Our customers build welding cells. They buy the arm, the wire feeder and the torch from three places, then lose days fitting cables and brackets. I want us to sell them one thing: a six-axis arc-welding robot with feeder and torch, on its own stand, ready to bolt down and plug in. Think 400 a year. It carries 6 kg at 1.4 m, measured to the wrist. Their parts lie on tables 700 mm high, all round the robot, so it has to swing at least 300° and get from one fixture to the next, 90° away, in a second even when stretched out. The torch must go right round a tube without a stop, and its cable must not catch on the clamps. Repeatability ±0.1 mm.

Cells have four M16 studs on a 460 mm square, and room for a foot 650 mm square. Everything together stays under 320 kg, because that's what their hoists manage. There's spatter, grinding dust and the odd splash, so IP54. The torch is the usual air-cooled 350 A one with 1.2 mm wire. Its shock sensor takes four M4 screws on a 44 mm circle, and the feeder has a Euro socket. The controls people make the cabinet; its cables should simply plug in at the robot's foot.

Build cost has to land near €11,000 without the cabinet. We're a machine-building shop with foundries we trust, but I can only find €80,000 for tooling on the whole robot. Our milling machine takes pieces up to about 600 mm; longer ones go on the router, which only manages light cuts.

The designer's answer:

## Reach over a 700 mm table

J2 lies 150 mm forward of J1. With 600 mm to J3, then 155 mm up and 640 mm along the forearm, the wrist centre reaches 150 + 600 + √(640² + 155²) = 1,408 mm. That needs J3 at −76°, inside its −80° limit.

With J6 upright, the contact tip hangs 409 mm below the wrist centre. Welding at table height puts the wrist 1,109 mm above the floor. A 620 mm pedestal puts J2 at 1,055 mm, almost level with it, so hardly any reach is lost.

The load cases are 6 kg held at full stretch, the 90° swing in one second, and a hard stop at J2's peak torque of 1,960 N·m.

## Where cable, feeder and arm go

| Question | Chosen | Rejected, and why |
|---|---|---|
| Torch cable | through J4, a free conduit and a hollow J6 | Outside the wrist: a 22 mm cable bent on three diameters needs a 66 mm radius beside a wrist about 112 mm across, and winds up when the torch circles a tube |
| Feeder | behind the elbow | On the turret: the wire is pushed through J2, J3 and 600 mm more arm. At the elbow, about 10 kg sits 0.23 m behind J3 and gives back 23 N·m with the forearm level |
| Arm and forearm | single-sided | Forks: a second bearing at each joint, bored in line. The price is twist: about 55 kg × 9.81 × 0.19 m = 103 N·m in the upper arm |
| Links | sand castings | Dies: €80,000 over eight castings is €10,000 each, which suits patterns rather than dies for links this size |

Arm, elbow, forearm and wrist are aluminium. Iron with the same walls would weigh 2.7 times as much, and J2 would have to hold it.

## Torque at each axis

Link masses are estimates. I take the payload's centre as 100 mm beyond the tool face and 80 mm off J6.

| Axis | Needed, N·m | Motor × ratio, before losses | Reducer rating | Axis rating |
|---|---|---|---|---|
| J1 | 75 kg·m² × 6.3 rad/s² = 473, peak | 6 × 97.6 = 586 | 490 | 460; peak 1,225 |
| J2 | payload 6 × 9.81 × 1.49 = 88, links about 410 | 7.7 × 121 = 932 | 784 | 745 |
| J3 | about 140, feeder's balance ignored | 2.4 × 121 = 290 | 167 | 167 |
| J4 | about 20, wrist bent | 1.27 × 100 = 127 | 137 | 76 |
| J5 | 6 × 9.81 × 0.23 = 14, wrist 2 | 0.48 × 120 = 58 | 33 | 33 |
| J6 | 6 × 9.81 × 0.08 = 5 | 0.48 × 39.8 = 19 | own gears | 17 |

J1 to J3 use cycloidal reducers and J4 and J5 hollow strain-wave units. Their own main bearings carry the next link. J1's reducer is hollow too, for the harness.

The upper arm is narrowest at 124 mm fore and aft, with 8 mm walls. Its section modulus there is about 85 cm³, so even J2's full peak torque gives only 1,960 / 85 = 23 MPa, against about 165 MPa yield. Twist and the edges of the cable windows aren't in that sum and must be worked out before release.

## A stand that doesn't lean

The column is 260 mm square tube with an 8 mm wall. A 600 N·m change in load tilts its top by 600,000 × 580 / (210,000 × 81.8 × 10⁶) = 0.00002 rad, or 0.03 mm at 1.4 m. That is the column alone; the floor plate's bend out to the studs must be added. The robot's weight resists tipping with only 282 × 9.81 × 0.275 = 761 N·m, less than J2's peak, so the stand depends on its anchors: about 1,960 / (2 × 0.505) = 1.9 kN a stud from that torque alone. The sideways push of a hard stop, at J2's height, must be added, and buyers' floors checked for the sum.

## Getting everything through the wrist

J4's reducer is chosen by its 46 mm bore. A 44 mm guide tube passes through it, with a 27 mm liner inside for the torch cable. The 7 mm ring between them takes the wrist motors' leads, the thickest 5.5 mm.

The J5 and J6 motors sit in the forearm's root and drive long belts under one cover. J6's drive passes through the J5 reducer to a bevel pair and a spur pair, 3.6 × 2 × 5.53 = 39.8 to 1 with its belt. That leaves the spindle a 36 mm bore. Its wheel is split, and three springs take up backlash with 5.6 N·m. J6 play is estimated at 1.2 arc minutes, or 0.025 mm at the contact tip, 71 mm off axis.

A phenolic mount insulates the torch. No screw runs from one side of it to the other.

## Materials and processes at 400 a year

| Pieces | Material | Process | What it asks of the shape |
|---|---|---|---|
| Base; turret | cast iron; ductile iron | sand cast, milled | 1.5° draft, 3 mm stock |
| Upper arm, elbow, forearm, belt cover, wrist body and cap | A356, links in T6 | sand cast, milled | open windows for cores |
| Pedestal | S235 | laser-cut plates, sawn tube, welded | flat joints |
| Motor, connector and socket plates, lids | S235, zinc | laser cut | flat, tapped where screws have no nut |
| Feeder bracket; cover | S235; DC01 | laser cut, bent | one blank each |
| J1 gears, J6 drive shaft | 16MnCr5 | turned, hardened, ground; gears hobbed | ground bores and tracks |
| Spindle, split wheel, layshaft | 42CrMo4 | turned, hobbed, ground | room for the hob |
| Large pulleys | 6061-T6 | toothed bar, turned | no flanges |
| Conduit ends | acetal | turned | snap rib in the bore |

The upper arm is about 775 mm long, too long for the mill. Both reducer seats face the same way, so the router cuts them in one set-up, lightly.

Servos, reducers, belts, bearings, bevels, feeder and torch are bought. J5 and J6 share one motor type, motor pulley and motor plate, which saves cost.

## Lines from foot to torch

Power, signal and welding cables and the gas hose plug into one plate behind the base. The harness rises through J1 with at least 0.47 m free to twist: 167° / 0.47 m = 355° per metre, against cables made for 360°. With 1% in hand, that length must be measured on the first harness, and increased if short. It then runs inside the upper arm, while the welding cable runs outside. The encoder battery has its own lid, so it can be changed with the controller on.

## Assembly and service

1. Weld, paint and anchor the pedestal.
2. Join J1 reducer and base to the turret, which lies on its back, then bolt them to the pedestal.
3. Add J2 and the upper arm, with its harness already clamped in.
4. Add the elbow with J3.
5. Build wrist and forearm on the bench, then join them to the elbow and fit the J4 drive.
6. Fit feeder, remaining cables and torch; grease, then zero each axis with a 6 mm gauge.

Two plugs behind the elbow free the forearm's leads, so it comes off as a unit. The J4 belt is led on and checked through a lidded window.

## Check against the brief

| Target | Verdict |
|---|---|
| 6 kg at 1.4 m | met by calculation: 1,408 mm, J2 to J6 hold it within their ratings |
| 700 mm tables | met: wrist 54 mm above J2 |
| Swing 300° | met: 334° |
| 90° in 1 s, stretched | to be tested; 473 of 1,225 N·m peak |
| Torch round a tube | to be tested; J6's ±360° allows it |
| Cable clear of clamps | to be tested; the conduit still arches beside the wrist, and must be held closer if buyers' clamps reach it |
| ±0.1 mm | to be tested; J1's gears alone leave 0.2 / 75 / 32.54 × 1,408 = 0.12 mm of play, so every axis's play must be summed first |
| IP54 | to be tested; needs sealant under plates and wrist cap, and foam in the cable tubes, none of it in the model yet |
| Under 320 kg | met: 282 kg, estimated |
| Foot within 650 mm, studs on 460 mm | met: 550 mm plate |
| Torch, feeder and cabinet connections | met: four M4 on 44 mm, Euro socket, one plate at the foot |
| €11,000; €80,000 tooling | not costed; served by sand castings, cut plate, bought drives and shared wrist parts; parts, patterns and fixtures still need quotes |

Weak spots, still open:

- The conduit bends to about 1.6 of its own diameters, so it is a wear part. It is 530 mm long where J5 at 130° needs 521. Its maker must confirm that bend, or the arch must grow.
- At J3's backward end the elbow loops bend on about 54 and 71 mm. They are inspected at every service, but at under four diameters of the thickest leads they need lengthening, or cables made for it.
- J4, J5 and J6 have no hard stops; the controller alone limits them, so the controls people must provide safety-rated limits.
- Above 5.6 N·m the split wheel yields and J6 shows backlash. A 6 kg load reaches that 95 mm off axis; beyond it, stiffer springs are needed.

design.py (build123d, millimetres) builds the pieces and their assembly, and ends with product, the parts list, where each made piece names the folder of its shop programs. Its other words: bodies: what moves as one, the first standing still; joins: how the copies of a body hold; joints: a tree, each at 0 in the pose drawn; couples: gears, screws, belts and cables; springs: their two ends; cables: drawn only; order: each copy with the way it comes from, and how far; show: about six seconds of the product at work; stands: false if it is held, hung or bolted down; mounted: what a wall, door or bench holds; yearly: how many are made in a year; spec: the ratings, loads, sizes and flows of such a product; drives: what moves each axis; tools: tool points with their payload; tolerances: datums, sizes and fits that matter, by piece. Part 1 of 5:

FILE: design.py
"""Six-axis arc-welding robot, 6 kg at 1.4 m, with a hollow wrist, wire feeder, torch and pedestal."""
import math
from bisect import bisect
from functools import cache, partial
from itertools import accumulate
from typing import Callable, NamedTuple

from build123d import *


# ---------------------------------------------------------------- axes
PEDESTAL_H = 620
SHOULDER = (150, 435)       # J2 forward of J1, and above the foot
UPPER_ARM = 600             # J2 to J3
ROLL_Z = 155                # J3 to the J4 line
FOREARM = 640               # along J4 to the wrist centre
FLANGE_X = 116              # wrist centre to the tool face
POSE = (12.5, 27.5, -0.5, 56, 72, 0)       # from upper arm upright, forearm level, cheek on the robot's right
# Each axis has its whole range; the controller also keeps the arm clear of pedestal and floor.
RANGES = ((-167, 167), (-90, 155), (-80, 80), (-190, 190), (-105, 130), (-360, 360))
ELBOW, ROLL, WRIST = (0, UPPER_ARM), (0, ROLL_Z), (FOREARM, 0)

# Each link has x forward, y to the robot's left and z up.
BASE_AT = Pos(0, 0, PEDESTAL_H) * Rot(0, 0, -90)
TURRET_AT = BASE_AT * Rot(0, 0, POSE[0])
ARM_AT = TURRET_AT * Pos(SHOULDER[0], 0, SHOULDER[1]) * Rot(0, POSE[1], 0)
ELBOW_AT = ARM_AT * Pos(0, 0, UPPER_ARM) * Rot(0, POSE[2], 0)
FOREARM_AT = ELBOW_AT * Pos(0, 0, ROLL_Z) * Rot(POSE[3], 0, 0)
WRIST_AT = FOREARM_AT * Pos(FOREARM, 0, 0) * Rot(0, POSE[4], 0)
TOOL_AT = WRIST_AT * Rot(POSE[5], 0, 0)

# ---------------------------------------------------------------- shop standards
DRAFT = math.tan(math.radians(1.5))
STOCK = 3                   # on machined faces of castings
PAD_H = 2                   # of the low pads on the elbow's barrel and the wrist
RIDGE, ROOF = 3.8, math.tan(math.radians(1.1))      # stock at the parting and draft, where such a face lies along the pull
LEAD = 0.5                  # lead-in chamfer
EDGE = 0.4                  # broken edge
PILOT_PLAY = 0.04           # spigots are this much under their bores
K5, N7 = 0.006, -0.01       # bearing journals and tight bearing seats are this much over the size of their rings
PITCH = {3: 0.5, 4: 0.7, 5: 0.8, 6: 1, 8: 1.25, 10: 1.5, 12: 1.75, 16: 2}
CORE = {3: 2.5, 4: 3.3, 5: 4.2, 6: 5, 8: 6.8, 10: 8.5, 12: 10.2, 16: 14}
CLEAR = {3: 3.4, 4: 4.5, 5: 5.5, 6: 6.6, 8: 9, 10: 11, 12: 13.5, 16: 18}
HEAD = {3: 5.5, 4: 7, 5: 8.5, 6: 10, 8: 13, 10: 16, 12: 18, 16: 24}
O_CORD, O_DEPTH, O_WIDTH = 2, 1.5, 2.7      # O-ring and its recess at the mouth of a pilot bore
SERVO_THREAD, GREASE_THREAD = 12, 8         # depth of a servo's four threads; size of a grease port
GAUGE = 6                   # with an axis at zero, a gauge of this size enters a notch or hole in both of its links
# A stop is a polyurethane sleeve bonded to a steel bush, which stands in a bore of the casting and is clamped by an M16 screw
BUFFER_D, BUFFER_H, BUSH_D, BUSH_H, BUSH_SUNK, STOP_SCREW = 34, 30, 25, 14, 6, 16


def circle_of(count, diameter, centre=(0, 0), first=None):
    """Spots on a bolt circle, half a step off the axes unless the first angle is given."""
    angles = [math.radians((180 / count if first is None else first) + k * 360 / count) for k in range(count)]
    return [(centre[0] + diameter / 2 * math.cos(a), centre[1] + diameter / 2 * math.sin(a)) for a in angles]


def grid_of(wide, high, centre=(0, 0)):
    return [(centre[0] + a * wide / 2, centre[1] + b * high / 2) for a, b in ((1, 1), (-1, 1), (-1, -1), (1, -1))]


def polar(radius, angle, centre=(0, 0)):
    return circle_of(1, 2 * radius, centre, angle)[0]


def belt_centres(length, pitch, small, large):
    """Centre distance of two pulleys, given by their teeth, under a belt of that length."""
    d, big = small * pitch / math.pi, large * pitch / math.pi
    b = length - math.pi * (big + d) / 2
    return (b + math.sqrt(b * b - 2 * (big - d) ** 2)) / 4


class Servo(NamedTuple):
    """AC servo with brake and absolute encoder; flange, pilot, bolt circle and shaft are those of its frame size."""
    flange: float
    corners: float
    plate: float
    body: float
    length: float
    cap: float
    pilot: float
    pilot_h: float
    pcd: float
    screw: int
    shaft: float
    shaft_l: float
    key: float


class Cycloid(NamedTuple):
    """Cycloidal reducer with its own main bearings; heights count from the case's mounting face."""
    outside: float
    flange: float
    spigot: float
    spigot_h: float
    nose_h: float
    output: float
    output_h: float
    case_pcd: float
    case_screw: int
    case_count: int
    output_pcd: float
    output_screw: int
    output_count: int


class Wave(NamedTuple):
    """Hollow strain-wave unit with a crossed-roller bearing; heights count from the fixed face."""
    fixed: float
    fixed_h: float
    fixed_pcd: float
    output: float
    length: float
    output_pcd: float
    screw: int
    bore: float
    shaft: float
    shaft_l: float


SERVO_130 = Servo(130, 165, 12, 126, 178, 82, 110, 5, 145, 8, 22, 55, 6)
SERVO_80 = Servo(80, 104, 8, 80, 122, 62, 70, 3, 90, 6, 19, 35, 6)
SERVO_60 = Servo(60, 80, 7, 60, 112, 48, 50, 3, 70, 5, 14, 30, 5)
SERVO_40 = Servo(40, 54, 5, 40, 92, 34, 30, 2.5, 46, 4, 8, 25, 3)
ENCODER_H = {130: 24, 80: 20, 60: 18, 40: 12}
RV50C = Cycloid(222, 24, 182, 18, 42, 140, 50, 202, 10, 8, 100, 10, 8)
RV80N = Cycloid(190, 26, 160, 10, 46, 140, 52, 175, 8, 16, 112, 10, 12)
RV20E = Cycloid(145, 22, 120, 8, 38, 104, 44, 133, 6, 16, 78, 10, 8)
WAVE40 = Wave(135, 30, 122, 170, 56, 158, 6, 46, 59, 21)
WAVE20 = Wave(70, 15, 62, 90, 31, 84, 3, 21, 34, 21)
WAVE_FIXED, WAVE_OUT = 16, 12       # screws in each flange

# ---------------------------------------------------------------- pedestal and base
FLOOR_PLATE, PLATE_T, ANCHORS, ANCHOR_HOLE = 550, 20, grid_of(460, 460), 20
COLUMN, COLUMN_WALL, COLUMN_R = 260, 8, 20
TOP_PLATE, VENT_D = 380, 120
FOOT_BOLTS, FOOT_T, FOOT_LUG, FOOT_SIDE = grid_of(310, 310), 25, 33, 160
FOOT_DOWELS = [(148, -95), (-148, 112)]     # a round dowel and a diamond pin, as in the wrist cap
FOOT_HOLES = grid_of(204, 286)      # for the fixture, and counterbored in the sole
DRUM_R, DRUM_WALL, DRUM_H = 143, 11, 246
DECK_UNDER, DECK_SEAT = 138, 160
BOX_X, BOX_W, BOX_H, BOX_MID, BOX_FLOOR = -212, 190, 132, 66, 10        # connector box
WINDOW, PLATE_SCREWS = (144, 92), grid_of(160, 104, (0, BOX_MID))
BATTERY_AT, BATTERY_ROOM, BATTERY_Z = (-181, 0), (42, 120), 162       # a room of its own on top of that box
LID, LID_PITCH, BATTERY_LEAD = (60, 150), (30, 136), (-172, 48)
LID_SCREWS = grid_of(*LID_PITCH, BATTERY_AT)
J1_BUFFER = (-145, 216)
BASE_POST, BASE_POST_Z, BASE_POST_H, EARTH = (-100, -30), 132, 80, (-58, 37)        # under the deck
J1_TUBE, J1_TUBE_SCREWS = 60, circle_of(4, 74)
SUMP_D, SUMP_Z, J1_OUTPUT_RING = 66, 146, 78        # the lowest point of the J1 grease, round the cable tube
J1_DRAIN, J1_DRAIN_Y, WATER_DRAIN = (0, 151), 130, (-26, 157)       # both lead outward through the drum's left side
J1_ZERO = (0, 129)

# ---------------------------------------------------------------- turret
DISC_R, DISC_Z, DISC_T = 168, 250, 10
J1_CASE_Z = DECK_SEAT + RV50C.output_h
DOME_R, DOME_Z = 106, 325
J1_MODULE, J1_PINION, J1_GEAR = 2, 25, 75
J1_MOTOR = (-J1_MODULE * (J1_PINION + J1_GEAR) / 2, 0)
J1_GEAR_Z = DOME_Z - SERVO_130.shaft_l
RING_R, RING_Y = 99, (-62, 55)
J2_MOTOR_Y = -30
EYE, EYE_Z = (SHOULDER[0], -6), 543
DOG_X, DOG_SEAT, DOG_SCREWS = (148, 168), DISC_Z + 1, [(157, -31), (157, 31)]
DOG_DOWELS, DOG_DOWEL_D = [(157, -8), (157, 8)], 10     # they take the blow off the screws
J2_PORTS = circle_of(2, 148, SHOULDER, 90)      # grease inlet below the servo and air vent above it
J2_BUFFER, J2_BUFFER_Y = polar(117, -85, SHOULDER), -98
CLIP_POST, CLIP_POST_H, POST_Z = (-40, -140), 45, DISC_Z + 8
POST_TURN = -65     # its two clips point backward, which gives the loops at the shoulder the length for all of J2
DOME_POST, DOME_POST_H, GREASE_PLUGS, DOME_SPOT_Z = (20, 62), 100, [(20, -80), (-8, 82)], DOME_Z - 5
DISC_HOLES = [(-104, 104), (-104, -104), (72, 128), (72, -128)]     # for the fixture

# ---------------------------------------------------------------- upper arm
# Rows: height, outer and inner side, half width fore and aft, fullness
ARM_ROWS = [(0, -196, -120, 98, 5), (90, -211, -130, 88, 5), (200, -224, -141, 72, 5), (330, -229, -148, 62, 5),
            (450, -223, -147, 62, 5), (530, -210, -141, 69, 5), (UPPER_ARM, -194, -127, 77, 5)]
ARM_WALL = 8
J2_HUB_R, J2_HUB_Y, J2_WEB = 95, -100, 18
J3_HUB_R, J3_HUB_Y, J3_WEB = 74, -107, 16
J3_CASE_Y = -76
J2_OUT_Y, J3_OUT_Y = RING_Y[0] - RV80N.output_h, J3_CASE_Y - RV20E.output_h
J2_LUG_Y, REAR_LUG_Z = (-142, -104), (11, 52)       # one stop lug for each end of J2
J3_LUG_Y, J3_LUG_FOOT = (-164, -96), UPPER_ARM - 108
J3_LUG_END, J3_NOTCH = 230, 90      # angles about J3 of the lug's rear face, which stops it backward, and of its zero notches
ARM_CLIPS, ARM_CLIP_Y = [(0, 215), (0, 420)], -230
# Each web shuts its reducer's open output on an O-ring, and has the grease outlet in its middle, so fresh grease has to pass discs and bearings
J2_OUTPUT_RING, J3_OUTPUT_RING, GREASE_POCKET_D, GREASE_POCKET_H = 92, 58, 48, 6
LOW_WINDOW, HIGH_WINDOW = (0, 34, 68), (0, UPPER_ARM - 62, 46)      # the round ends of the windows, over which the harness bends
J2_SCREW_ROOM = (0, 0, 80)      # only this part of the low window reaches down to the web, so the inner wall stays whole above the hub
ARM_CLAMPS, CLAMP_PAD_Y, CLAMP_HEADS_Y = [(0, 160), (0, 455)], -208, -218       # the harness is clamped inside the arm, behind each window

# ---------------------------------------------------------------- elbow
BARREL_R, BARREL_X = 92, (104, 165)
BELT_CASE_X, BELT_ROOM_R, J4_SEAT_X, J4_WALL = 72, 67, 114, 10
J3_MOTOR_Y, ELBOW_Y = -48, (-66, 50)
J4_BELT = (310, 5, 24, 48)      # HTD 5M: length, pitch, teeth of both pulleys
J4_MOTOR = (-belt_centres(*J4_BELT), ROLL_Z)
BELT_CASE = [(*ROLL, BELT_ROOM_R + 10), (J4_MOTOR[0] - 4, ROLL_Z, 44)]
BELT_CASE_SCREWS = [polar(BELT_ROOM_R + 5, a, ROLL) for a in (0, 62, 128, 232, 298)]
BACK_X, BACK_SCREWS = -84, grid_of(66, 64, (-14, 12))        # seat of the feeder bracket
J3_BUFFER, J3_REAR_BUFFER = polar(94, 15), (-66, 62)      # one for each end of J3
J3_STOP_SCREW_L, J3_STOP_THREAD = 45, 28        # the buffers' screws and the rear one's blind thread are longer in aluminium than in iron
BARREL_HOLES = circle_of(4, 98, ROLL)       # for the fixture; the J4 reducer covers them
J3_PORTS = circle_of(2, 100, first=90)      # grease inlet below the servo and air vent above it
J3_SERVO_RING = 73      # this servo's spigot is short, so its O-ring lies in a face groove and leaves the bore whole

# ---------------------------------------------------------------- forearm
J4_OUT_X, WAVE_PILOT = J4_SEAT_X + WAVE40.length, 3
COLLAR_R, COLLAR_X = 88, (J4_OUT_X - WAVE_PILOT, 190)
# Rows: x, y from and to, z from and to, fullness above and below
ROOT_ROWS = [(184, -72, 72, -72, 72, (2, 2)), (220, -78, 70, -86, 68, (2, 2.7)), (265, -94, 66, -106, 61, (2, 4.2)),
             (315, -102, 58, -111, 50, (2, 4.5)), (360, -106, 40, -107, 40, (2.2, 4.5)), (410, -108, 6, -94, 32, (2.6, 4.5)),
             (470, -110, -38, -78, 31, (3, 4)), (530, -110, -68, -64, 36, (3.5, 4)), (570, -110, -82, -54, 40, (4, 4))]
SCOOP_ROWS = [(240, -33, 50, -32, 36, 2.4), (275, -37, 84, -32, 44, 2.8), (320, -43, 104, -33, 66, 3.2),
              (400, -44, 100, -33, 72, 3.5), (490, -34, 60, -33, 72, 3.5)]
FORE_WALL, CHEEK_Y, J5_R = 6, (-128, -72), 59
CHEEK = [(*WRIST, J5_R), (244, 0, 14), (274, -74, 34), (352, -72, 38)]
CHEEK_SCREWS = [(262, 9), (390, 23), (520, 37), (652, 48), (681, -26), (560, -64), (440, -85), (250, -72)]
GILL_X, GILL_PITCH, GILL_Y, GILL_W, GILL_DEPTH, GILL_LENGTHS = 266, 21, -47, 12, 4, (34, 29, 24, 19, 14)       # five blind slots on the cheek's shoulder
COVER_Y, COVER_WALL, GASKET_T = -151, 4, 1
J5_OUT_Y = -70
J5_SEAT_Y, J5_FLOOR = J5_OUT_Y - WAVE20.length, 8
WRIST_FACE_Y = J5_OUT_Y - WAVE_PILOT
J5_BARREL_Y = WRIST_FACE_Y - 2
J5_FLOOR_HOLES = circle_of(4, 84, WRIST, 22)        # for the fixture, and shut by screws afterwards
J5_BELT, J6_BELT = (711, 3, 20, 48), (843, 3, 20, 72)       # HTD 3M
WRIST_MOTOR_Z = -64
J5_MOTOR, J6_MOTOR = [(FOREARM - math.sqrt(belt_centres(*b) ** 2 - WRIST_MOTOR_Z ** 2), WRIST_MOTOR_Z) for b in (J5_BELT, J6_BELT)]
J5_MOTOR_Y, J6_MOTOR_Y = -100, -114
MOTOR_SLOTS = [(-12, 31), (12, 31), (0, -31)]
GUIDE_SEAT, GUIDE_SPIGOT, GUIDE_SCREWS = J4_OUT_X + 7, 58, circle_of(4, 68)
NOSE_D, NOSE_SEAT, NOSE_WALL_X = 52, 234, SCOOP_ROWS[0][0]
SOCKET_ROW, SOCKET_PITCH, SOCKET_PLATE = (328, -7), 22, (120, 28)       # the wrist motors plug in on their shelf, under the belt cover
WRIST_SOCKETS = [(SOCKET_ROW[0] + k * SOCKET_PITCH, SOCKET_ROW[1]) for k in (-1.5, -0.5, 0.5, 1.5)]
POWER_POLES, ENCODER_POLES = 6, 8
SOCKET_PLATE_SCREWS = circle_of(2, SOCKET_PLATE[0] - 14, SOCKET_ROW, 0)

# ---------------------------------------------------------------- wrist
WRIST_R, WRIST_X, WRIST_ROOM = 56, (-20, 78), 45
WRIST_DISC_Y = -48
J6_MODULE, J6_PINION, J6_GEAR, J6_SHIFT = 1, 15, 83, 0.2
BEVEL_MODULE, BEVEL_PINION, BEVEL_GEAR = 1, 15, 30
LAYSHAFT = (-J6_MODULE * (J6_PINION + J6_GEAR) / 2, 0)
WRIST_OUTLINE = [(0, 0, WRIST_R), (*LAYSHAFT, 20)]
CAP_X, CAP_R = 103, 48
CAP_SCREWS, CAP_DOWELS, CAP_HEADS = circle_of(5, 101, first=0), [polar(50.5, a) for a in (108, 324)], 87
REAR_BEARING_X, FRONT_BEARING_X, LAY_BEARING_X = -12, 82, 24
LAY_REAR, LAY_FRONT = (8, 22, 7), (8, 19, 6)        # 608 and 698
SHIM_T = 0.5        # picked in steps of 0.02 to set end play and the mounting distances of both bevels
MASTERING_SCREW = (-42, 0)      # it caps the thread of the calibration target
J6_INLET, J6_OUTLET, J6_PORT = ("+Y", 56, [(44, 0)]), ("-Z", -54, [(20, 0)]), 6       # grease ports of the gear room
TOOL_BORE, TOOL_SCREWS, TOOL_DOWEL = 36, circle_of(6, 69, first=0), polar(34.5, 90)
SPINDLE_SCREWS, SPINDLE_DOWEL = circle_of(6, 46), polar(23, 0)
SLEEVE_FLANGE, SLEEVE_POCKET, SLEEVE_RING, SLEEVE_SCREWS = 70, 4, 46, circle_of(4, 60)      # the J6 input's flange shuts the gear room on an O-ring
BUSH_BORE, BUSH_SCREWS = 58, circle_of(4, 70)       # of the conduit bush


# ================================================================ sketch and feature helpers
ACROSS = {"+X": (0, 1, 0), "-X": (0, -1, 0), "+Y": (-1, 0, 0), "-Y": (1, 0, 0), "+Z": (1, 0, 0), "-Z": (1, 0, 0)}


def sign(side):
    return -1 if side[0] == "-" else 1


def opposite(side):
    return "+-"[sign(side) > 0] + side[1]


def point(side, level, spot=(0, 0)):
    """A spot on a plane across that axis; its two numbers are the other two coordinates, in order."""
    p = list(spot[:2])
    p.insert("XYZ".index(side[-1]), level)
    return Vector(p)


def on(side, level, spot=(0, 0)):
    """The plane at that level and spot which looks toward that side."""
    return Plane(point(side, level, spot), ACROSS[side], point(side, sign(side)))


def arcs(circles, grow=0):
    """A string drawn anticlockwise round circles (a, b, radius; negative in a hollow): each one's start, middle and end."""
    cs = [(a, b, r + grow if r else 0) for a, b, r in circles]
    ways = [math.atan2(q[1] - p[1], q[0] - p[0]) - math.asin((q[2] - p[2]) / math.dist(p[:2], q[:2])) for p, q in zip(cs, cs[1:] + cs[:1])]
    out = []
    for (a, b, r), before, after in zip(cs, ways[-1:] + ways, ways):
        turn = (after - before) % math.tau - (math.tau if r < 0 else 0)
        out.append([(a + r * math.sin(t), b - r * math.cos(t)) for t in (before, before + turn / 2, before + turn)])
    return out


def rounded(corners):
    """The circles of an anticlockwise polygon whose corners are (a, b) or (a, b, radius)."""
    out = []
    for p, c, q in zip(corners[-1:] + corners, corners, corners[1:] + corners[:1]):
        u, v = Vector(c[0] - p[0], c[1] - p[1]).normalized(), Vector(q[0] - c[0], q[1] - c[1]).normalized()
        r = math.copysign(c[2], u.cross(v).Z) if len(c) > 2 else 0
        inward = Vector(-u.Y - v.Y, u.X + v.X) * (r / (1 + u.dot(v)))
        out.append((c[0] + inward.X, c[1] + inward.Y, r))
    return out


def oblong(a0, a1, b0, b1, radius=0):
    return rounded([(a1, b0, radius), (a1, b1, radius), (a0, b1, radius), (a0, b0, radius)])


def centred(spot, size, radius=0):
    return oblong(spot[0] - size[0] / 2, spot[0] + size[0] / 2, spot[1] - size[1] / 2, spot[1] + size[1] / 2, radius)


def slot(spot, length, width):
    return [(spot[0] + length / 2, spot[1], width / 2), (spot[0] - length / 2, spot[1], width / 2)]


def string(circles, place, grow=0):
    runs, edges = arcs(circles, grow), []
    for run, following in zip(runs, runs[1:] + runs[:1]):
        if math.dist(run[0], run[1]) > 1e-6:
            edges.append(Edge.make_three_point_arc(*map(place, run)))
        if math.dist(run[2], following[0]) > 1e-6:
            edges.append(Edge.make_line(place(run[2]), place(following[0])))
    return Face(Wire(edges))


def sketch(side, level, circles, grow=0):
    """The outline round those circles as a face at that level."""
    if len(circles) == 1:
        return Face(Wire.make_circle(circles[0][2] + grow, on("+" + side[-1], level, circles[0])))
    return string(circles, lambda p: point(side, level, p), grow)


def prism(axis, start, end, circles, grow=0, mode=Mode.ADD):
    extrude(sketch(axis, start, circles, grow), abs(end - start), dir=point(axis, math.copysign(1, end - start)), mode=mode)


def rods(axis, start, end, spots, d, mode=Mode.ADD):
    extrude([sketch(axis, start, [(*s, d / 2)]) for s in spots], abs(end - start), dir=point(axis, math.copysign(1, end - start)), mode=mode)


def drafted(axis, levels, circles, parting=0, grow=0, edge=0, mode=Mode.ADD):
    """An outline drawn along the pull through those levels, shrinking with the distance from the parting; edge rounds the far ends."""
    solid = Solid.make_loft([sketch(axis, v, circles, grow - DRAFT * abs(v - parting)).outer_wire() for v in levels], ruled=True)
    if edge:
        ends = [v for v in (levels[0], levels[-1]) if v != parting]
        rims = [e for f in solid.faces().filter_by(GeomType.PLANE) for v in ends if abs(abs(f.normal_at().dot(point(axis, 1))) - 1) < 1e-6 and abs(f.center().dot(point(axis, 1)) - v) < 1e-4 for e in f.edges()]
        solid = solid.fillet(edge, rims)
    add(solid, mode=mode)


def roof(side, level, pull, outline, stock=RIDGE):
    """Drafts a flat end that lies along the pull: inside the outline it falls away from the parting, where it has its stock over level."""
    out, ridge, far = point(side, sign(side)), point(side, level + sign(side) * stock), 400
    along = point(pull, 1).cross(out)
    corners = [ridge + point(pull, far * a) + out * b - along * 2 * far for a, b in ((0, 0), (1, -far * ROOF), (1, 10), (-1, 10), (-1, -far * ROOF))]
    beyond = Solid.extrude(Face(Wire.make_polygon(corners)), along * 4 * far)
    add(beyond & Solid.extrude(sketch(side, level, outline), out * 12), mode=Mode.SUBTRACT)


def turned(axis, profile, spot=(0, 0), mode=Mode.ADD):
    """Revolves an anticlockwise profile of (radius, level) or (radius, level, fillet) about the axis through that spot."""
    across = Vector(0, 0, 1) if axis == "X" else Vector(1, 0, 0)
    revolve(string(rounded(profile), lambda p: point(axis, p[1], spot) + across * p[0]), Axis(point(axis, 0, spot), point(axis, 1)), mode=mode)


def chamfered(profile):
    """A lathe profile whose third numbers are chamfers, as plain points."""
    out = []
    for p, c, q in zip(profile[-1:] + profile, profile, profile[1:] + profile[:1]):
        ends = [(c[0] + (n[0] - c[0]) * c[2] / math.dist(n[:2], c[:2]), c[1] + (n[1] - c[1]) * c[2] / math.dist(n[:2], c[:2])) for n in (p, q)] if len(c) > 2 else [c]
        out += ends
    return out


def ring(inside, outside, start, end):
    return [(inside / 2, start), (outside / 2, start), (outside / 2, end), (inside / 2, end)]


def section(x, y0, y1, z0, z1, above, below, slope):
    """A rounded section across x, widest at z = 0; above and below say how full its halves are (2: an ellipse)."""
    y, half, edges = (y0 + y1) / 2, (y1 - y0) / 2, []
    for high, power in ((z1, above), (z0, below)):
        lean = min(slope * abs(high), 0.6 * half)
        turns = [k * math.pi / 400 for k in range(401)]
        rise = [abs(math.sin(t)) ** (2 / power) if 0 < k < 400 else 0 for k, t in enumerate(turns)]
        fine = [Vector(x, y + (half - lean * r) * math.copysign(abs(math.cos(t)) ** (2 / power), math.cos(t)), high * r) for t, r in zip(turns, rise)]
        run = [0, *accumulate((b - a).length for a, b in zip(fine, fine[1:]))]
        spots = [(bisect(run, s := run[-1] * k / 12) - 1, s) for k in range(1, 12)]
        points = [fine[0], *(fine[i] + (fine[i + 1] - fine[i]) * ((s - run[i]) / (run[i + 1] - run[i])) for i, s in spots), fine[-1]]
        ways = [Vector(0, -lean, way * high).normalized() * (run[-1] / 12) for way in (1, -1)]
        edges.append(Edge.make_spline(points, ways, parameters=list(range(13)), scale=False))
    return Wire(edges)


def flowing(rows, wall=0, count=20, plane=Plane.XY, mode=Mode.ADD):
    """Lofts rows (x, y0, y1, z0, z1, fullness) at even steps, on curves that never overshoot them; wall sets the skin in."""
    rows = [(r[0], r[1] + wall, r[2] - wall, r[3] + wall, r[4] - wall, *(r[5] if isinstance(r[5], tuple) else (r[5], r[5]))) for r in rows]
    steps = [math.hypot(b[0] - a[0], max(abs(v - u) for u, v in zip(a[1:5], b[1:5]))) for a, b in zip(rows, rows[1:])]
    rates = [[(v - u) / h for u, v in zip(a, b)] for a, b, h in zip(rows, rows[1:], steps)]
    slopes = [rates[0], *([2 * p * q / (p + q) if p * q > 0 else 0 for p, q in zip(a, b)] for a, b in zip(rates, rates[1:])), rates[-1]]
    wires = []
    for i in range(count):
        s, k = i * sum(steps) / (count - 1), 0
        while k < len(steps) - 1 and s > steps[k]:
            s, k = s - steps[k], k + 1
        t, h = s / steps[k], steps[k]
        row = [(1 + 2 * t) * (1 - t) ** 2 * a + t * (1 - t) ** 2 * h * p + t * t * (3 - 2 * t) * b + t * t * (t - 1) * h * q for a, b, p, q in zip(rows[k], rows[k + 1], slopes[k], slopes[k + 1])]
        wires.append(plane * section(*row, DRAFT))
    add(Solid.make_loft(wires), mode=mode)


class Facing(NamedTuple):
    """An open flat face: all inside the outline is cut down to level. hollow: the diameter that holds no metal."""
    name: str
    side: str
    level: float
    outline: list
    hollow: float = 0
    over: float = STOCK + 2


class Pocket(NamedTuple):
    """A recess with an outline of circles, cut from over above level to depth below it."""
    name: str
    side: str
    level: float
    outline: list
    depth: float
    over: float = 0


class Seat(NamedTuple):
    """Round recesses. cored: the diameter already open; a fit is finished to H7 and has a lead-in."""
    name: str
    side: str
    level: float
    spots: list
    d: float
    depth: float
    cored: float = 0
    over: float = 0
    fit: bool = False
    lead: bool = True


class Lead(NamedTuple):
    """The lead-in at the mouth of a bore that is cut from its other end."""
    name: str
    side: str
    level: float
    spots: list
    d: float


class Rim(NamedTuple):
    """The outer edge of a cut face, which is broken. Of a round one, span gives the angles between which the tool has room."""
    name: str
    side: str
    level: float
    outline: list
    span: tuple = (0, 360)


class Groove(NamedTuple):
    """The face groove of an O-ring with the bore d."""
    name: str
    side: str
    level: float
    spots: list
    d: float


class Holes(NamedTuple):
    """Holes of a kind: "drill", "ream" or "tap" (d is then the thread)."""
    name: str
    side: str
    level: float
    spots: list
    d: float
    depth: float
    kind: str = "drill"
    through: bool = False

    def drilled(self):
        return self.depth + (0 if self.through or self.kind == "drill" else 1 if self.kind == "ream" else 3 * PITCH[self.d])


def machine(cuts):
    """Takes the machined features out of the part that is being built."""
    for cut in cuts:
        out = sign(cut.side)
        if isinstance(cut, Facing):
            prism(cut.side, cut.level, cut.level + out * cut.over, cut.outline, mode=Mode.SUBTRACT)
        elif isinstance(cut, Pocket):
            prism(cut.side, cut.level + out * cut.over, cut.level - out * cut.depth, cut.outline, mode=Mode.SUBTRACT)
        elif isinstance(cut, Rim) and len(cut.outline) > 1:
            border = sketch(cut.side, cut.level, cut.outline).outer_wire()
            chamfer([e for e in edges() if all(border.distance_to(e @ t) < EDGE for t in (0, 0.5, 1))], EDGE)
        elif isinstance(cut, Rim):
            (*centre, r), (first, last) = cut.outline[0], cut.span
            wedge = [point(cut.side, cut.level + out * b * EDGE, polar(r + a * EDGE, first, centre)) for a, b in ((-2, 1), (1, -2), (1, 1))]
            axis = Axis(point(cut.side, 0, centre), point(cut.side, 0, (1, 0)).cross(point(cut.side, 0, (0, 1))))
            revolve(Face(Wire.make_polygon(wedge)), axis, last - first, mode=Mode.SUBTRACT)
        elif isinstance(cut, Groove):
            for spot in cut.spots:
                turned(cut.side[1], ring(cut.d, cut.d + 2 * O_WIDTH, *sorted((cut.level, cut.level - out * O_DEPTH))), spot, Mode.SUBTRACT)
        else:
            r = cut.d / 2
            if isinstance(cut, Lead):
                steps = [(r, -LEAD), (r + LEAD, 0)]
            elif isinstance(cut, Seat):
                steps = [(r, -cut.depth), (r, -LEAD), (r + LEAD, 0)] if cut.fit and cut.lead else [(r, -cut.depth), (r, cut.over)]
            elif cut.kind == "tap" and not cut.through:
                steps = [(CORE[cut.d] / 2, -cut.drilled()), (CORE[cut.d] / 2, -cut.depth), (r, -cut.depth), (r, 0)]
            else:
                steps = [(r, -cut.drilled()), (r, 0)]
            half = Face(Wire.make_polygon([(a, 0, b) for a, b in [(0, steps[0][1]), *steps, (0, steps[-1][1])]]))
            tool = Solid.revolve(half, 360, Axis.Z)
            add([tool.moved(on(cut.side, cut.level, s).location) for s in cut.spots], mode=Mode.SUBTRACT)


def o_recess(side, level, spot, bore):
    return Seat("O-ring recess", side, level, [spot], bore + 2 * O_WIDTH, O_DEPTH, bore - 6)


def servo_seat(side, level, spot, servo, wall, in_line=False, face_ring=0):
    """Pilot bore, O-ring recess or face groove, and four threads for a servo's flange. A pilot in line with a reducer is bored from the reducer's side."""
    seal = Groove("O-ring groove", side, level, [spot], face_ring) if face_ring else o_recess(side, level, spot, servo.pilot)
    mouth, cored = level if face_ring else level - sign(side) * O_DEPTH, servo.pilot - 2 * STOCK
    if in_line:
        pilot = [Seat("servo pilot", opposite(side), level - sign(side) * wall, [spot], servo.pilot, wall + STOCK, cored, fit=True, lead=False),
                 Lead("servo pilot", side, mouth, [spot], servo.pilot)]
    else:
        pilot = [Seat("servo pilot", side, mouth, [spot], servo.pilot, wall, cored, fit=True)]
    return [seal, *pilot, Holes("servo screws", side, level, circle_of(4, servo.pcd, spot), servo.screw, SERVO_THREAD, "tap")]


def case_seat(side, level, spot, unit, thread, cored):
    """Pilot bore, O-ring recess and threads for a cycloidal reducer's case."""
    return [o_recess(side, level, spot, unit.spigot),
            Seat("reducer pilot", side, level - sign(side) * O_DEPTH, [spot], unit.spigot, unit.spigot_h + 1 - O_DEPTH, cored, fit=True),
            Holes("reducer screws", side, level, circle_of(unit.case_count, unit.case_pcd, spot), unit.case_screw, thread, "tap")]


def grease_ports(side, level, spot, ports, servo, wall):
    """Two threads through the wall between servo and reducer, each with a channel to the room of the input gear."""
    inward = lambda port: (spot[0], spot[1] + math.copysign(servo.pilot / 2 - 6, port[1] - spot[1]))
    return [*(Pocket("grease channel", opposite(side), level - sign(side) * wall, [(*port, 5), (*inward(port), 5)], 4) for port in ports),
            Holes("grease ports", opposite(side), level - sign(side) * wall, ports, GREASE_THREAD, wall + STOCK, "tap", True)]


def stop_seat(side, level, spot, thread, through=False):
    return [Seat("stop bush bore", side, level, [spot], BUSH_D, BUSH_SUNK, fit=True),
            Holes("stop screw", side, level - sign(side) * BUSH_SUNK, [spot], STOP_SCREW, thread, "tap", through)]


def zero_notch(joint, side, level, spot, floor, angle, depth=8):
    """A notch for the gauge in the rim of a joint face, from the radius floor outward."""
    corners = [(*polar(floor + a, angle, polar(b * GAUGE / 2, angle + 90, spot)), 2) for a, b in ((12, -1), (12, 1), (0, 1), (0, -1))]
    return Pocket(joint + " zero notch", side, level, rounded(corners), depth)


def output_screws(unit, spot=(0, 0)):
    return circle_of(unit.output_count, unit.output_pcd, spot)


# ================================================================ castings
# Each has a skin, the cores that hollow it (with their prints), and its machined features.
# The aluminium links come from the foundry solution treated and aged to T6, for the seats and threads of the reducers' screws
# The patternmaker's R3 fillets in the inside corners are left out
def foot_outline():
    """Four round lugs joined by hollow-cornered sides."""
    (c, _), r = FOOT_BOLTS[0], 40
    back = c - math.sqrt((FOOT_LUG + r) ** 2 - (FOOT_SIDE + r - c) ** 2) - 0.5
    lug = [(FOOT_SIDE + r, back, -r), (c, c, FOOT_LUG), (back, FOOT_SIDE + r, -r)]
    return [(a * u - b * v, a * v + b * u, q) for u, v in ((1, 0), (0, 1), (-1, 0), (0, -1)) for a, b, q in lug]


@cache
def base_skin():
    top, rim, trough = DRUM_H + STOCK, DRUM_R - 4, DECK_SEAT - 7
    with BuildPart() as battery:
        drafted("Z", (BOX_H - 8, BATTERY_Z + STOCK), oblong(BOX_X - 1.4, -100, -LID[1] / 2 - 3, LID[1] / 2 + 3, 10), BOX_H - 8)
        rods("Z", BOX_H - 8, top, [(0, 0)], 2 * (DRUM_R - 8), Mode.SUBTRACT)
        drafted("Z", (BOX_H, BATTERY_Z + STOCK), centred(BATTERY_AT, BATTERY_ROOM, 4), BATTERY_Z + STOCK, mode=Mode.SUBTRACT)
    with BuildPart() as part:
        drafted("Z", (-STOCK, FOOT_T + 2), foot_outline(), -STOCK, edge=3)
        turned("Z", [(0, 0), (DRUM_R + 8, 0), (DRUM_R + 8, FOOT_T + 1.5), (DRUM_R, FOOT_T + 1.5, 7), (rim, top), (rim - 8, top),
                     (DRUM_R - 14, trough, 8), (84, trough, 5), (80, DECK_SEAT + 7), (0, DECK_SEAT + 7)])
        drafted("Z", (-STOCK, BOX_H), oblong(BOX_X - 5, -80, -BOX_W / 2 - 3, BOX_W / 2 + 3, 12), -STOCK, edge=6)
        add(battery.part)
        drafted("Z", (BOX_H - 2, J1_BUFFER[1] + 20), oblong(J1_BUFFER[0] - 4.5, -117, -23, 23, 6), BOX_H - 2, edge=3)
        # rib round the grease drain, and the boss of the zero hole
        drafted("Z", (trough - 3, DECK_SEAT + 3), oblong(-14, 14, 72, 136, 3), trough - 3)
        drafted("Z", (trough, top), [(J1_ZERO[0], J1_ZERO[1] - 1, 10.5)], trough)
    return part.part


@cache
def base_cores():
    inside = DRUM_R - DRUM_WALL
    with BuildPart() as part:
        turned("Z", [(0, -40), (inside - 3, -40), (inside, -STOCK), (inside - 3, DECK_UNDER + 4, 8), (81, DECK_UNDER + 4, 5), (75, DECK_UNDER - STOCK),
                     (27, DECK_UNDER - STOCK), (26, DECK_SEAT + 7), (23, DECK_SEAT + 35), (0, DECK_SEAT + 35)])
        drafted("Z", (BOX_FLOOR, BOX_H - 11), oblong(BOX_X + 9, -80, -BOX_W / 2 + 19, BOX_W / 2 - 19, 12), -STOCK, edge=6)
        rods("Z", BASE_POST_Z - STOCK, DECK_UNDER + 5, [BASE_POST], 20, Mode.SUBTRACT)
    return [part.part]


BASE_CUTS = [
    Facing("foot", "-Z", 0, oblong(-220, 192, -192, 192)),
    Seat("deck underside", "-Z", DECK_UNDER, [(0, 0)], 164, 0, 52, STOCK + 1),
    Seat("cable tube bore, rough", "-Z", DECK_UNDER, [(0, 0)], J1_TUBE - 1, DECK_SEAT - DECK_UNDER + 8, 52),
    o_recess("-Z", DECK_UNDER, (0, 0), J1_TUBE),
    Lead("cable tube bore", "-Z", DECK_UNDER + O_DEPTH, [(0, 0)], J1_TUBE),
    Holes("cable tube screws", "-Z", DECK_UNDER, J1_TUBE_SCREWS, 4, 10, "tap"),
    Holes("earth thread", "-Z", DECK_UNDER, [EARTH], 6, 11, "tap"),
    Seat("clip post face", "-Z", BASE_POST_Z, [BASE_POST], 22, 0, over=STOCK + 1),
    Holes("clip post thread", "-Z", BASE_POST_Z, [BASE_POST], 6, 11, "tap"),
    Facing("rim", "+Z", DRUM_H, [(0, 0, DRUM_R + 2)], 236),
    Rim("edge of the drum", "+Z", DRUM_H, [(0, 0, DRUM_R - 4)]),
    Seat("reducer pad", "+Z", DECK_SEAT + 4, [(0, 0)], 170, 0, J1_TUBE, STOCK + 1),
    Seat("reducer pilot", "+Z", DECK_SEAT + 4, [(0, 0)], RV50C.output, 4, J1_TUBE, fit=True),
    Seat("sump", "+Z", DECK_SEAT, [(0, 0)], SUMP_D, DECK_SEAT - SUMP_Z, J1_TUBE - 1),
    Seat("cable tube bore", "+Z", SUMP_Z, [(0, 0)], J1_TUBE, SUMP_Z - DECK_UNDER + 1, J1_TUBE - 1, fit=True, lead=False),
    Groove("O-ring groove", "+Z", DECK_SEAT, [(0, 0)], J1_OUTPUT_RING),
    Holes("reducer screws", "+Z", DECK_SEAT, output_screws(RV50C), CLEAR[RV50C.output_screw], DECK_SEAT - DECK_UNDER, through=True),
    Holes("J1 zero hole", "+Z", DRUM_H, [J1_ZERO], GAUGE, 10, "ream"),
    Pocket("battery lid face", "+Z", BATTERY_Z, centred((BATTERY_AT[0] - 3, BATTERY_AT[1]), (LID[0] + 8, LID[1] + 16), 8.5), 0, STOCK + 1),
    Holes("battery lid screws", "+Z", BATTERY_Z, LID_SCREWS, 4, 9, "tap"),
    Holes("battery lead hole", "+Z", BOX_H, [BATTERY_LEAD], 6, 12, through=True),
    Seat("foot bolt faces", "+Z", FOOT_T, FOOT_BOLTS, 36, 0, over=3),
    Holes("foot bolts", "-Z", 0, FOOT_BOLTS, CLEAR[16], FOOT_T + 3, through=True),
    Holes("foot dowels", "-Z", 0, FOOT_DOWELS, 12, 16, "ream"),
    Facing("connector face", "-X", BOX_X, oblong(-BOX_W / 2 - 5, BOX_W / 2 + 5, -2, BOX_H + 2), over=6),
    Pocket("connector window", "-X", BOX_X, centred((0, BOX_MID), WINDOW, 11), 22),
    Holes("plate screws", "-X", BOX_X, PLATE_SCREWS, 5, 10, "tap"),
    Seat("buffer face", "-X", J1_BUFFER[0], [(0, J1_BUFFER[1])], BUFFER_D + 4, 0, over=4),
    *stop_seat("-X", J1_BUFFER[0], (0, J1_BUFFER[1]), 21, True),
    Seat("drain plug seat", "+Y", DRUM_R, [J1_DRAIN], 19, DRUM_R - J1_DRAIN_Y),
    Holes("grease drain", "+Y", J1_DRAIN_Y, [J1_DRAIN], CORE[10], J1_DRAIN_Y - SUMP_D / 2 + 1, through=True),
    Holes("drain plug thread", "+Y", J1_DRAIN_Y, [J1_DRAIN], 10, 14, "tap"),
    Holes("water drain", "+Y", DRUM_R, [WATER_DRAIN], 8, 26, through=True)]

BASE_JIG = [Holes("foot holes", "-Z", -STOCK, FOOT_HOLES, CLEAR[6], FOOT_T + 2 + STOCK, through=True), Holes("their counterbores", "-Z", -STOCK, FOOT_HOLES, 18, 8)]


def cast_piece(skin, cores, cuts):
    add(skin)
    for core in cores:
        add(core, mode=Mode.SUBTRACT)
    machine(cuts)


def make_base():
    with BuildPart() as part:
        cast_piece(base_skin(), base_cores(), [*BASE_JIG, *BASE_CUTS])
        r, floor = BASE_JIG[1].d / 2, BASE_JIG[1].depth - STOCK
        for spot in FOOT_HOLES:
            turned("Z", [(0, floor), (r, floor), (0, floor + 0.6 * r)], spot, Mode.SUBTRACT)      # the drill's point
    return part.part


@cache
def turret_skin():
    (x, z), (near, far), top = SHOULDER, RING_Y, DISC_Z + DISC_T
    with BuildPart() as disc:
        turned("Z", [(0, DISC_Z - 2), (DISC_R, DISC_Z - 2, 5), (DISC_R, top + 3, 6), (0, top + 3)])
        roof("-Z", DISC_Z + 3, "Y", [(0, 0, DISC_R + 5)], 4.7)
        roof("+Z", top - 2, "Y", [(0, 0, DISC_R + 5)], 4.7)
    with BuildPart() as part:
        # spigot and gear dome
        turned("Z", [(0, J1_CASE_Z - 5), (114, J1_CASE_Z - 5), (114, DISC_Z + 5), (DOME_R + 1, DISC_Z + 5), (DOME_R - 1, DOME_Z - 5, 14), (44, DOME_Z - 1), (0, DOME_Z + 2)])
        roof("-Z", J1_CASE_Z, "Y", [(0, 0, 120)])
        add(disc.part)
        drafted("Y", (-69, 0, 69), oblong(-169, -30, DISC_Z + 1, DOME_Z + STOCK + 1, 12), edge=8)
        for rib in (-62, 22):
            reach = math.sqrt(DISC_R ** 2 - rib ** 2) - 6
            drafted("Y", (-reach, 0, reach), oblong(rib - 9, rib + 9, top - 6, top + 11, 6))
        # shoulder ring on its neck
        turned("Y", [(0, near - STOCK), (RING_R - 1.7, near - STOCK), (RING_R, 0), (RING_R - 1.5, far, 5), (0, far)], SHOULDER)
        neck = rounded([(60, top - 4, 3), (152, top - 4, 3), (166, 300, 60), (222, 372, 10), (x, z + 20, 10), (54, z - 5, 10), (54, 330, 30)])
        drafted("Y", (near + 2, 0, far - 3), neck)
        drafted("Y", (EYE[1] - 28, 0, EYE[1] + 28), oblong(x - 26, x + 26, z + RING_R - 13, EYE_Z + 2, 6), edge=3)
        # J2 stop lug with its rib
        bx, bz = J2_BUFFER
        drafted("Y", (0, J2_BUFFER_Y - 2), oblong(bx - 27, bx + 21, bz - 19, bz + 18, 7), edge=2)
        drafted("Y", (0, J2_BUFFER_Y + 6), [(bx - 6, bz - 10, 17), (bx - 24, top + 2, 7)])
    return part.part


@cache
def turret_cores():
    r, m = RV50C.spigot / 2 - STOCK, SERVO_130.pilot / 2 - STOCK
    with BuildPart() as gears:
        turned("Z", [(0, J1_CASE_Z - 48), (r, J1_CASE_Z - 44), (r, J1_CASE_Z + 20), (r + 6, J1_CASE_Z + 26), (r + 6, DOME_Z - 17, 10), (33, DOME_Z - 14, 3),
                     (33, DOME_Z + 30), (0, DOME_Z + 32)])
        drafted("Y", (-57, 0, 57), oblong(-157, -48, J1_GEAR_Z - 9, DOME_Z - 19, 10), edge=6)
        rods("Z", DOME_Z - 24, DOME_Z, [*circle_of(4, SERVO_130.pcd, J1_MOTOR), DOME_POST], 19, Mode.SUBTRACT)
        turned("Z", [(0, DOME_Z - 30), (m, DOME_Z - 30), (m, DOME_Z + 30), (0, DOME_Z + 32)], J1_MOTOR)
    with BuildPart() as motor:
        r = RV80N.spigot / 2 - STOCK
        pocket = [(*SHOULDER, 90), (80, 352, 14)]
        drafted("Y", (J2_MOTOR_Y + 2, RING_Y[1] - 4), pocket, RING_Y[1] - 4, edge=3)
        drafted("Y", (RING_Y[1] - 4, RING_Y[1] + 35), pocket, RING_Y[1] - 4)
        turned("Y", [(0, RING_Y[0] - 35), (r - 2, RING_Y[0] - 35), (r, RING_Y[0] - STOCK), (r, RING_Y[0] + 9), (m, RING_Y[0] + 9), (m, 0), (0, 0)], SHOULDER)
    with BuildPart() as neck:
        drafted("Y", (-48, 0, 42), oblong(114, 245, 273, 325, 10), edge=7)
    return [gears.part, motor.part, neck.part]


J2_WALL, J3_WALL = J2_MOTOR_Y - RING_Y[0] - RV80N.spigot_h - 1, J3_MOTOR_Y - J3_CASE_Y - RV20E.spigot_h - 1      # between servo and reducer

TURRET_CUTS = [
    Facing("spigot face", "-Z", J1_CASE_Z, [(0, 0, 116)], 170),
    *case_seat("-Z", J1_CASE_Z, (0, 0), RV50C, 18, RV50C.spigot - 2 * STOCK),
    Pocket("stop dog seat", "-Z", DOG_SEAT, oblong(DOG_X[0] - 2, DOG_X[1] + 16, -56, 56, 9), 0, 4),
    Holes("stop dog screws", "-Z", DOG_SEAT, DOG_SCREWS, 8, 12, "tap", True),
    Holes("stop dog dowels", "-Z", DOG_SEAT, DOG_DOWELS, DOG_DOWEL_D, 8, "ream"),
    Holes("J1 zero hole", "-Z", DISC_Z - 1, [J1_ZERO], GAUGE, DISC_T + 3, "ream", True),
    Pocket("servo pad", "+Z", DOME_Z, oblong(-180, -22, -78, 78, 12), 0, STOCK + 2),
    *servo_seat("+Z", DOME_Z, J1_MOTOR, SERVO_130, 20),
    Seat("lip seal seat", "+Z", DOME_Z, [(0, 0)], 72, 9, 66, fit=True),
    Seat("clip post face", "+Z", POST_Z, [CLIP_POST], 18, 0, over=4),
    Holes("clip post thread", "+Z", POST_Z, [CLIP_POST], 6, 11, "tap", True),
    Seat("spot faces on the dome", "+Z", DOME_SPOT_Z, [DOME_POST, *GREASE_PLUGS], 18, 0, over=5),
    Holes("dome post thread", "+Z", DOME_SPOT_Z, [DOME_POST], 6, 11, "tap"),
    Holes("grease plugs", "+Z", DOME_SPOT_Z, GREASE_PLUGS, GREASE_THREAD, 14, "tap", True),
    Seat("eye face", "+Z", EYE_Z, [EYE], 84, 0, over=3),
    Holes("eye thread", "+Z", EYE_Z, [EYE], 12, 24, "tap", True),
    Facing("reducer face", "-Y", RING_Y[0], [(*SHOULDER, RING_R - 0.5)], 150, STOCK + 1),
    Rim("edge of the shoulder ring", "-Y", RING_Y[0], [(*SHOULDER, RING_R - 1.6)], (-65, 245)),
    *case_seat("-Y", RING_Y[0], SHOULDER, RV80N, 16, SERVO_130.pilot - 2 * STOCK),
    Seat("buffer face", "-Y", J2_BUFFER_Y, [J2_BUFFER], 70, 0, over=3),
    *stop_seat("-Y", J2_BUFFER_Y, J2_BUFFER, 24),
    zero_notch("J2", "-Y", RING_Y[0], SHOULDER, RING_R - 7, 180),
    Seat("servo face", "+Y", J2_MOTOR_Y, [SHOULDER], SERVO_130.corners + 3, 0, 104, 5),
    *servo_seat("+Y", J2_MOTOR_Y, SHOULDER, SERVO_130, J2_WALL, in_line=True),
    *grease_ports("+Y", J2_MOTOR_Y, SHOULDER, J2_PORTS, SERVO_130, J2_WALL)]

TURRET_JIG = Holes("disc holes", "+Z", DISC_Z + DISC_T + 3, DISC_HOLES, CLEAR[6], 17, through=True)


def make_turret():
    with BuildPart() as part:
        cast_piece(turret_skin(), turret_cores(), [TURRET_JIG, *TURRET_CUTS])
    return part.part


ALONG_ARM = Plane((0, 0, 0), (0, 0, 1), (-1, 0, 0))


def hub_end(row, way, lean):
    """Rows that close the arm round a hub; its outer side leans in toward the tip."""
    z, y0, y1, r, n = row
    return [(z + way * r * math.sqrt(1 - f * f), y0 + lean * math.sqrt(1 - f * f), y1, r * f, n) for f in (0.97, 0.9, 0.8, 0.65, 0.5, 0.35, 0.22, 0.12)]


def arm_rows(rows):
    return [(z, y0, y1, -half, half, n) for z, y0, y1, half, n in rows]


@cache
def arm_skin():
    with BuildPart() as rear_lug:
        drafted("X", (0, -76), oblong(*J3_LUG_Y, J3_LUG_FOOT, UPPER_ARM - 54, 5))
        prism("Y", J3_LUG_Y[0] - 2, J3_LUG_Y[1] + 2, rounded([ELBOW, (*polar(112, J3_LUG_END, ELBOW), 4), (10, UPPER_ARM - 130)]), mode=Mode.INTERSECT)
    with BuildPart() as part:
        flowing(arm_rows([*hub_end(ARM_ROWS[0], -1, 28)[::-1], *ARM_ROWS, *hub_end(ARM_ROWS[-1], 1, 18)]), count=40, plane=ALONG_ARM)
        turned("Y", [(0, -146), (J2_HUB_R - 6, -146), (J2_HUB_R, -138), (J2_HUB_R, J2_HUB_Y + 5), (0, J2_HUB_Y + 5)])
        turned("Y", [(0, -152), (J3_HUB_R - 6, -152), (J3_HUB_R, -144), (J3_HUB_R, J3_HUB_Y + 5), (0, J3_HUB_Y + 5)], ELBOW)
        roof("+Y", J2_HUB_Y, "X", [(0, 0, J2_HUB_R + 5)])
        roof("+Y", J3_HUB_Y, "X", [(*ELBOW, J3_HUB_R + 5)])
        # stop lugs
        drafted("X", (-20, 0, 20), oblong(*J2_LUG_Y, 86, 128, 5), edge=3)
        drafted("X", (-70, -128), oblong(*J2_LUG_Y, *REAR_LUG_Z, 5), -70, edge=3)
        drafted("X", (0, 20), oblong(*J3_LUG_Y, J3_LUG_FOOT, UPPER_ARM - 79, 5), edge=3)
        add(rear_lug.part)
        drafted("X", (-19, 0, 19), oblong(-146, -110, UPPER_ARM - 90, UPPER_ARM - 66, 4))
        for _, z in ARM_CLIPS:
            drafted("X", (-14, 0, 14), oblong(ARM_CLIP_Y - 2, -214, z - 14, z + 14, 5), edge=2)
    return part.part


@cache
def arm_cores():
    low, high = J2_OUT_Y - J2_WEB - 2, J3_OUT_Y - J3_WEB - 2
    with BuildPart() as hollow:
        flowing(arm_rows([(52, -203, -128, 90, 5), *ARM_ROWS[1:-1], (566, -202, -136, 73, 5)]), ARM_WALL, plane=ALONG_ARM)
        prism("Y", low, low - ARM_WALL, [J2_SCREW_ROOM])
        prism("Y", low - ARM_WALL, -255, [LOW_WINDOW, J2_SCREW_ROOM])
        turned("Y", [(0, high - 31), (65, high - 31, 9), (65, high, 5), (0, high)], (0, UPPER_ARM - 3))
        prism("Y", high - 22, -255, [(0, UPPER_ARM, 56), HIGH_WINDOW])
        rods("Y", CLAMP_PAD_Y, ARM_CLIP_Y, ARM_CLAMPS, 24, Mode.SUBTRACT)
    cores = [hollow.part]
    for spot, face, seat, unit in (((0, 0), J2_HUB_Y, J2_OUT_Y, RV80N), (ELBOW, J3_HUB_Y, J3_OUT_Y, RV20E)):
        r, wide, step = unit.output / 2 - STOCK, unit.spigot / 2 - 1, seat + unit.output_h - unit.nose_h
        pocket, floor = GREASE_POCKET_D / 2, seat - GREASE_POCKET_H
        with BuildPart() as hub:
            turned("Y", [(0, floor), (pocket, floor, 3), (pocket, seat + 2), (r, seat + 2), (r, step), (wide, step), (wide, face + 30), (0, face + 32)], spot)
        cores.append(hub.part)
    return cores


def jacking_holes(unit, spot=(0, 0)):
    """Threads outside the O-ring that press the arm off a reducer, and hold it on the fixture."""
    return circle_of(4, unit.output - 12, spot, 0)


def hub_cuts(name, spot, radius, face, seat, web, unit, o_ring_bore):
    """The sealed seat of a reducer's output in the arm, its grease outlet, and the faces for screw heads and plug."""
    recess = seat + unit.output_h - unit.nose_h - 2
    return [Seat(name + " hub face", "+Y", face, [spot], 2 * radius + 2, 0, unit.spigot - 2, 12),
            Seat(name + " case recess", "+Y", face, [spot], unit.spigot + 4, face - recess, unit.output - 6),
            Seat(name + " output pilot", "+Y", recess, [spot], unit.output, recess - seat, GREASE_POCKET_D, fit=True),
            Groove(name + " O-ring groove", "+Y", seat, [spot], o_ring_bore),
            Holes(name + " output screws", "+Y", seat, output_screws(unit, spot), CLEAR[unit.output_screw], web + 3, through=True),
            Holes(name + " jacking holes", "+Y", seat, jacking_holes(unit, spot), 6, web + 3, "tap", True),
            Holes(name + " grease outlet", "+Y", seat - GREASE_POCKET_H, [spot], GREASE_THREAD, web + 3 - GREASE_POCKET_H, "tap", True),
            Seat(name + " screw faces", "-Y", seat - web, [*output_screws(unit, spot), spot], 21, 0, over=3)]


ARM_CUTS = [*hub_cuts("J2", (0, 0), J2_HUB_R, J2_HUB_Y, J2_OUT_Y, J2_WEB, RV80N, J2_OUTPUT_RING), *hub_cuts("J3", ELBOW, J3_HUB_R, J3_HUB_Y, J3_OUT_Y, J3_WEB, RV20E, J3_OUTPUT_RING),
            zero_notch("J2", "+Y", J2_HUB_Y, (0, 0), J2_HUB_R - 6, 180), zero_notch("J3", "+Y", J3_HUB_Y, ELBOW, J3_HUB_R - 6, J3_NOTCH),
            Seat("clip faces", "-Y", ARM_CLIP_Y, ARM_CLIPS, 42, 0, over=3),
            Holes("clip screws", "-Y", ARM_CLIP_Y, ARM_CLIPS, 6, 19, "tap", True),
            Seat("clamp screw faces", "-Y", CLAMP_HEADS_Y, ARM_CLAMPS, 14, 0, over=6),
            Holes("clamp screws", "-Y", CLAMP_HEADS_Y, ARM_CLAMPS, CLEAR[6], CLAMP_PAD_Y - CLAMP_HEADS_Y + 1, through=True)]


def make_upper_arm():
    with BuildPart() as part:
        cast_piece(arm_skin(), arm_cores(), ARM_CUTS)
    return part.part


@cache
def elbow_skin():
    (rear, front), (near, far) = BARREL_X, ELBOW_Y
    with BuildPart() as pad:
        drafted("Y", (0, -72), oblong(128, 160, ROLL_Z + 68, ROLL_Z + 100, 3))
        rods("X", rear, front, [ROLL], 2 * (BARREL_R + PAD_H), Mode.INTERSECT)
    with BuildPart() as part:
        turned("X", [(0, rear - 1), (BARREL_R, rear + 1, 10), (BARREL_R, front + 5), (0, front + 5)], ROLL)
        prism("X", BELT_CASE_X - 5, rear + 14, BELT_CASE)
        roof("+X", front, "Y", [(*ROLL, 120)])
        roof("-X", BELT_CASE_X, "Y", [(*ROLL, 120)])
        body = [(0, 0, 75.5), (136, 66, 18), (136, 100, 18), (86, 100, 8), (62, 85, -14), (-18, 33, 40), (BACK_X + 8, 48, 11), (BACK_X + 8, -26, 11)]
        drafted("Y", (near, 0, far), body)
        drafted("Y", (0, J3_CASE_Y - STOCK), [(0, 0, 76)])
        drafted("Y", (0, J3_CASE_Y - 2), [(*J3_BUFFER, 21), (70, 16, 23)])
        drafted("Y", (0, J3_CASE_Y - 2), [(*J3_REAR_BUFFER, 22), (-50, 47, 21)])
        drafted("Y", (-31, 0, 31), oblong(124, 162, ROLL_Z + 80, ROLL_Z + 105, 6), edge=3)
        add(pad.part)
    return part.part
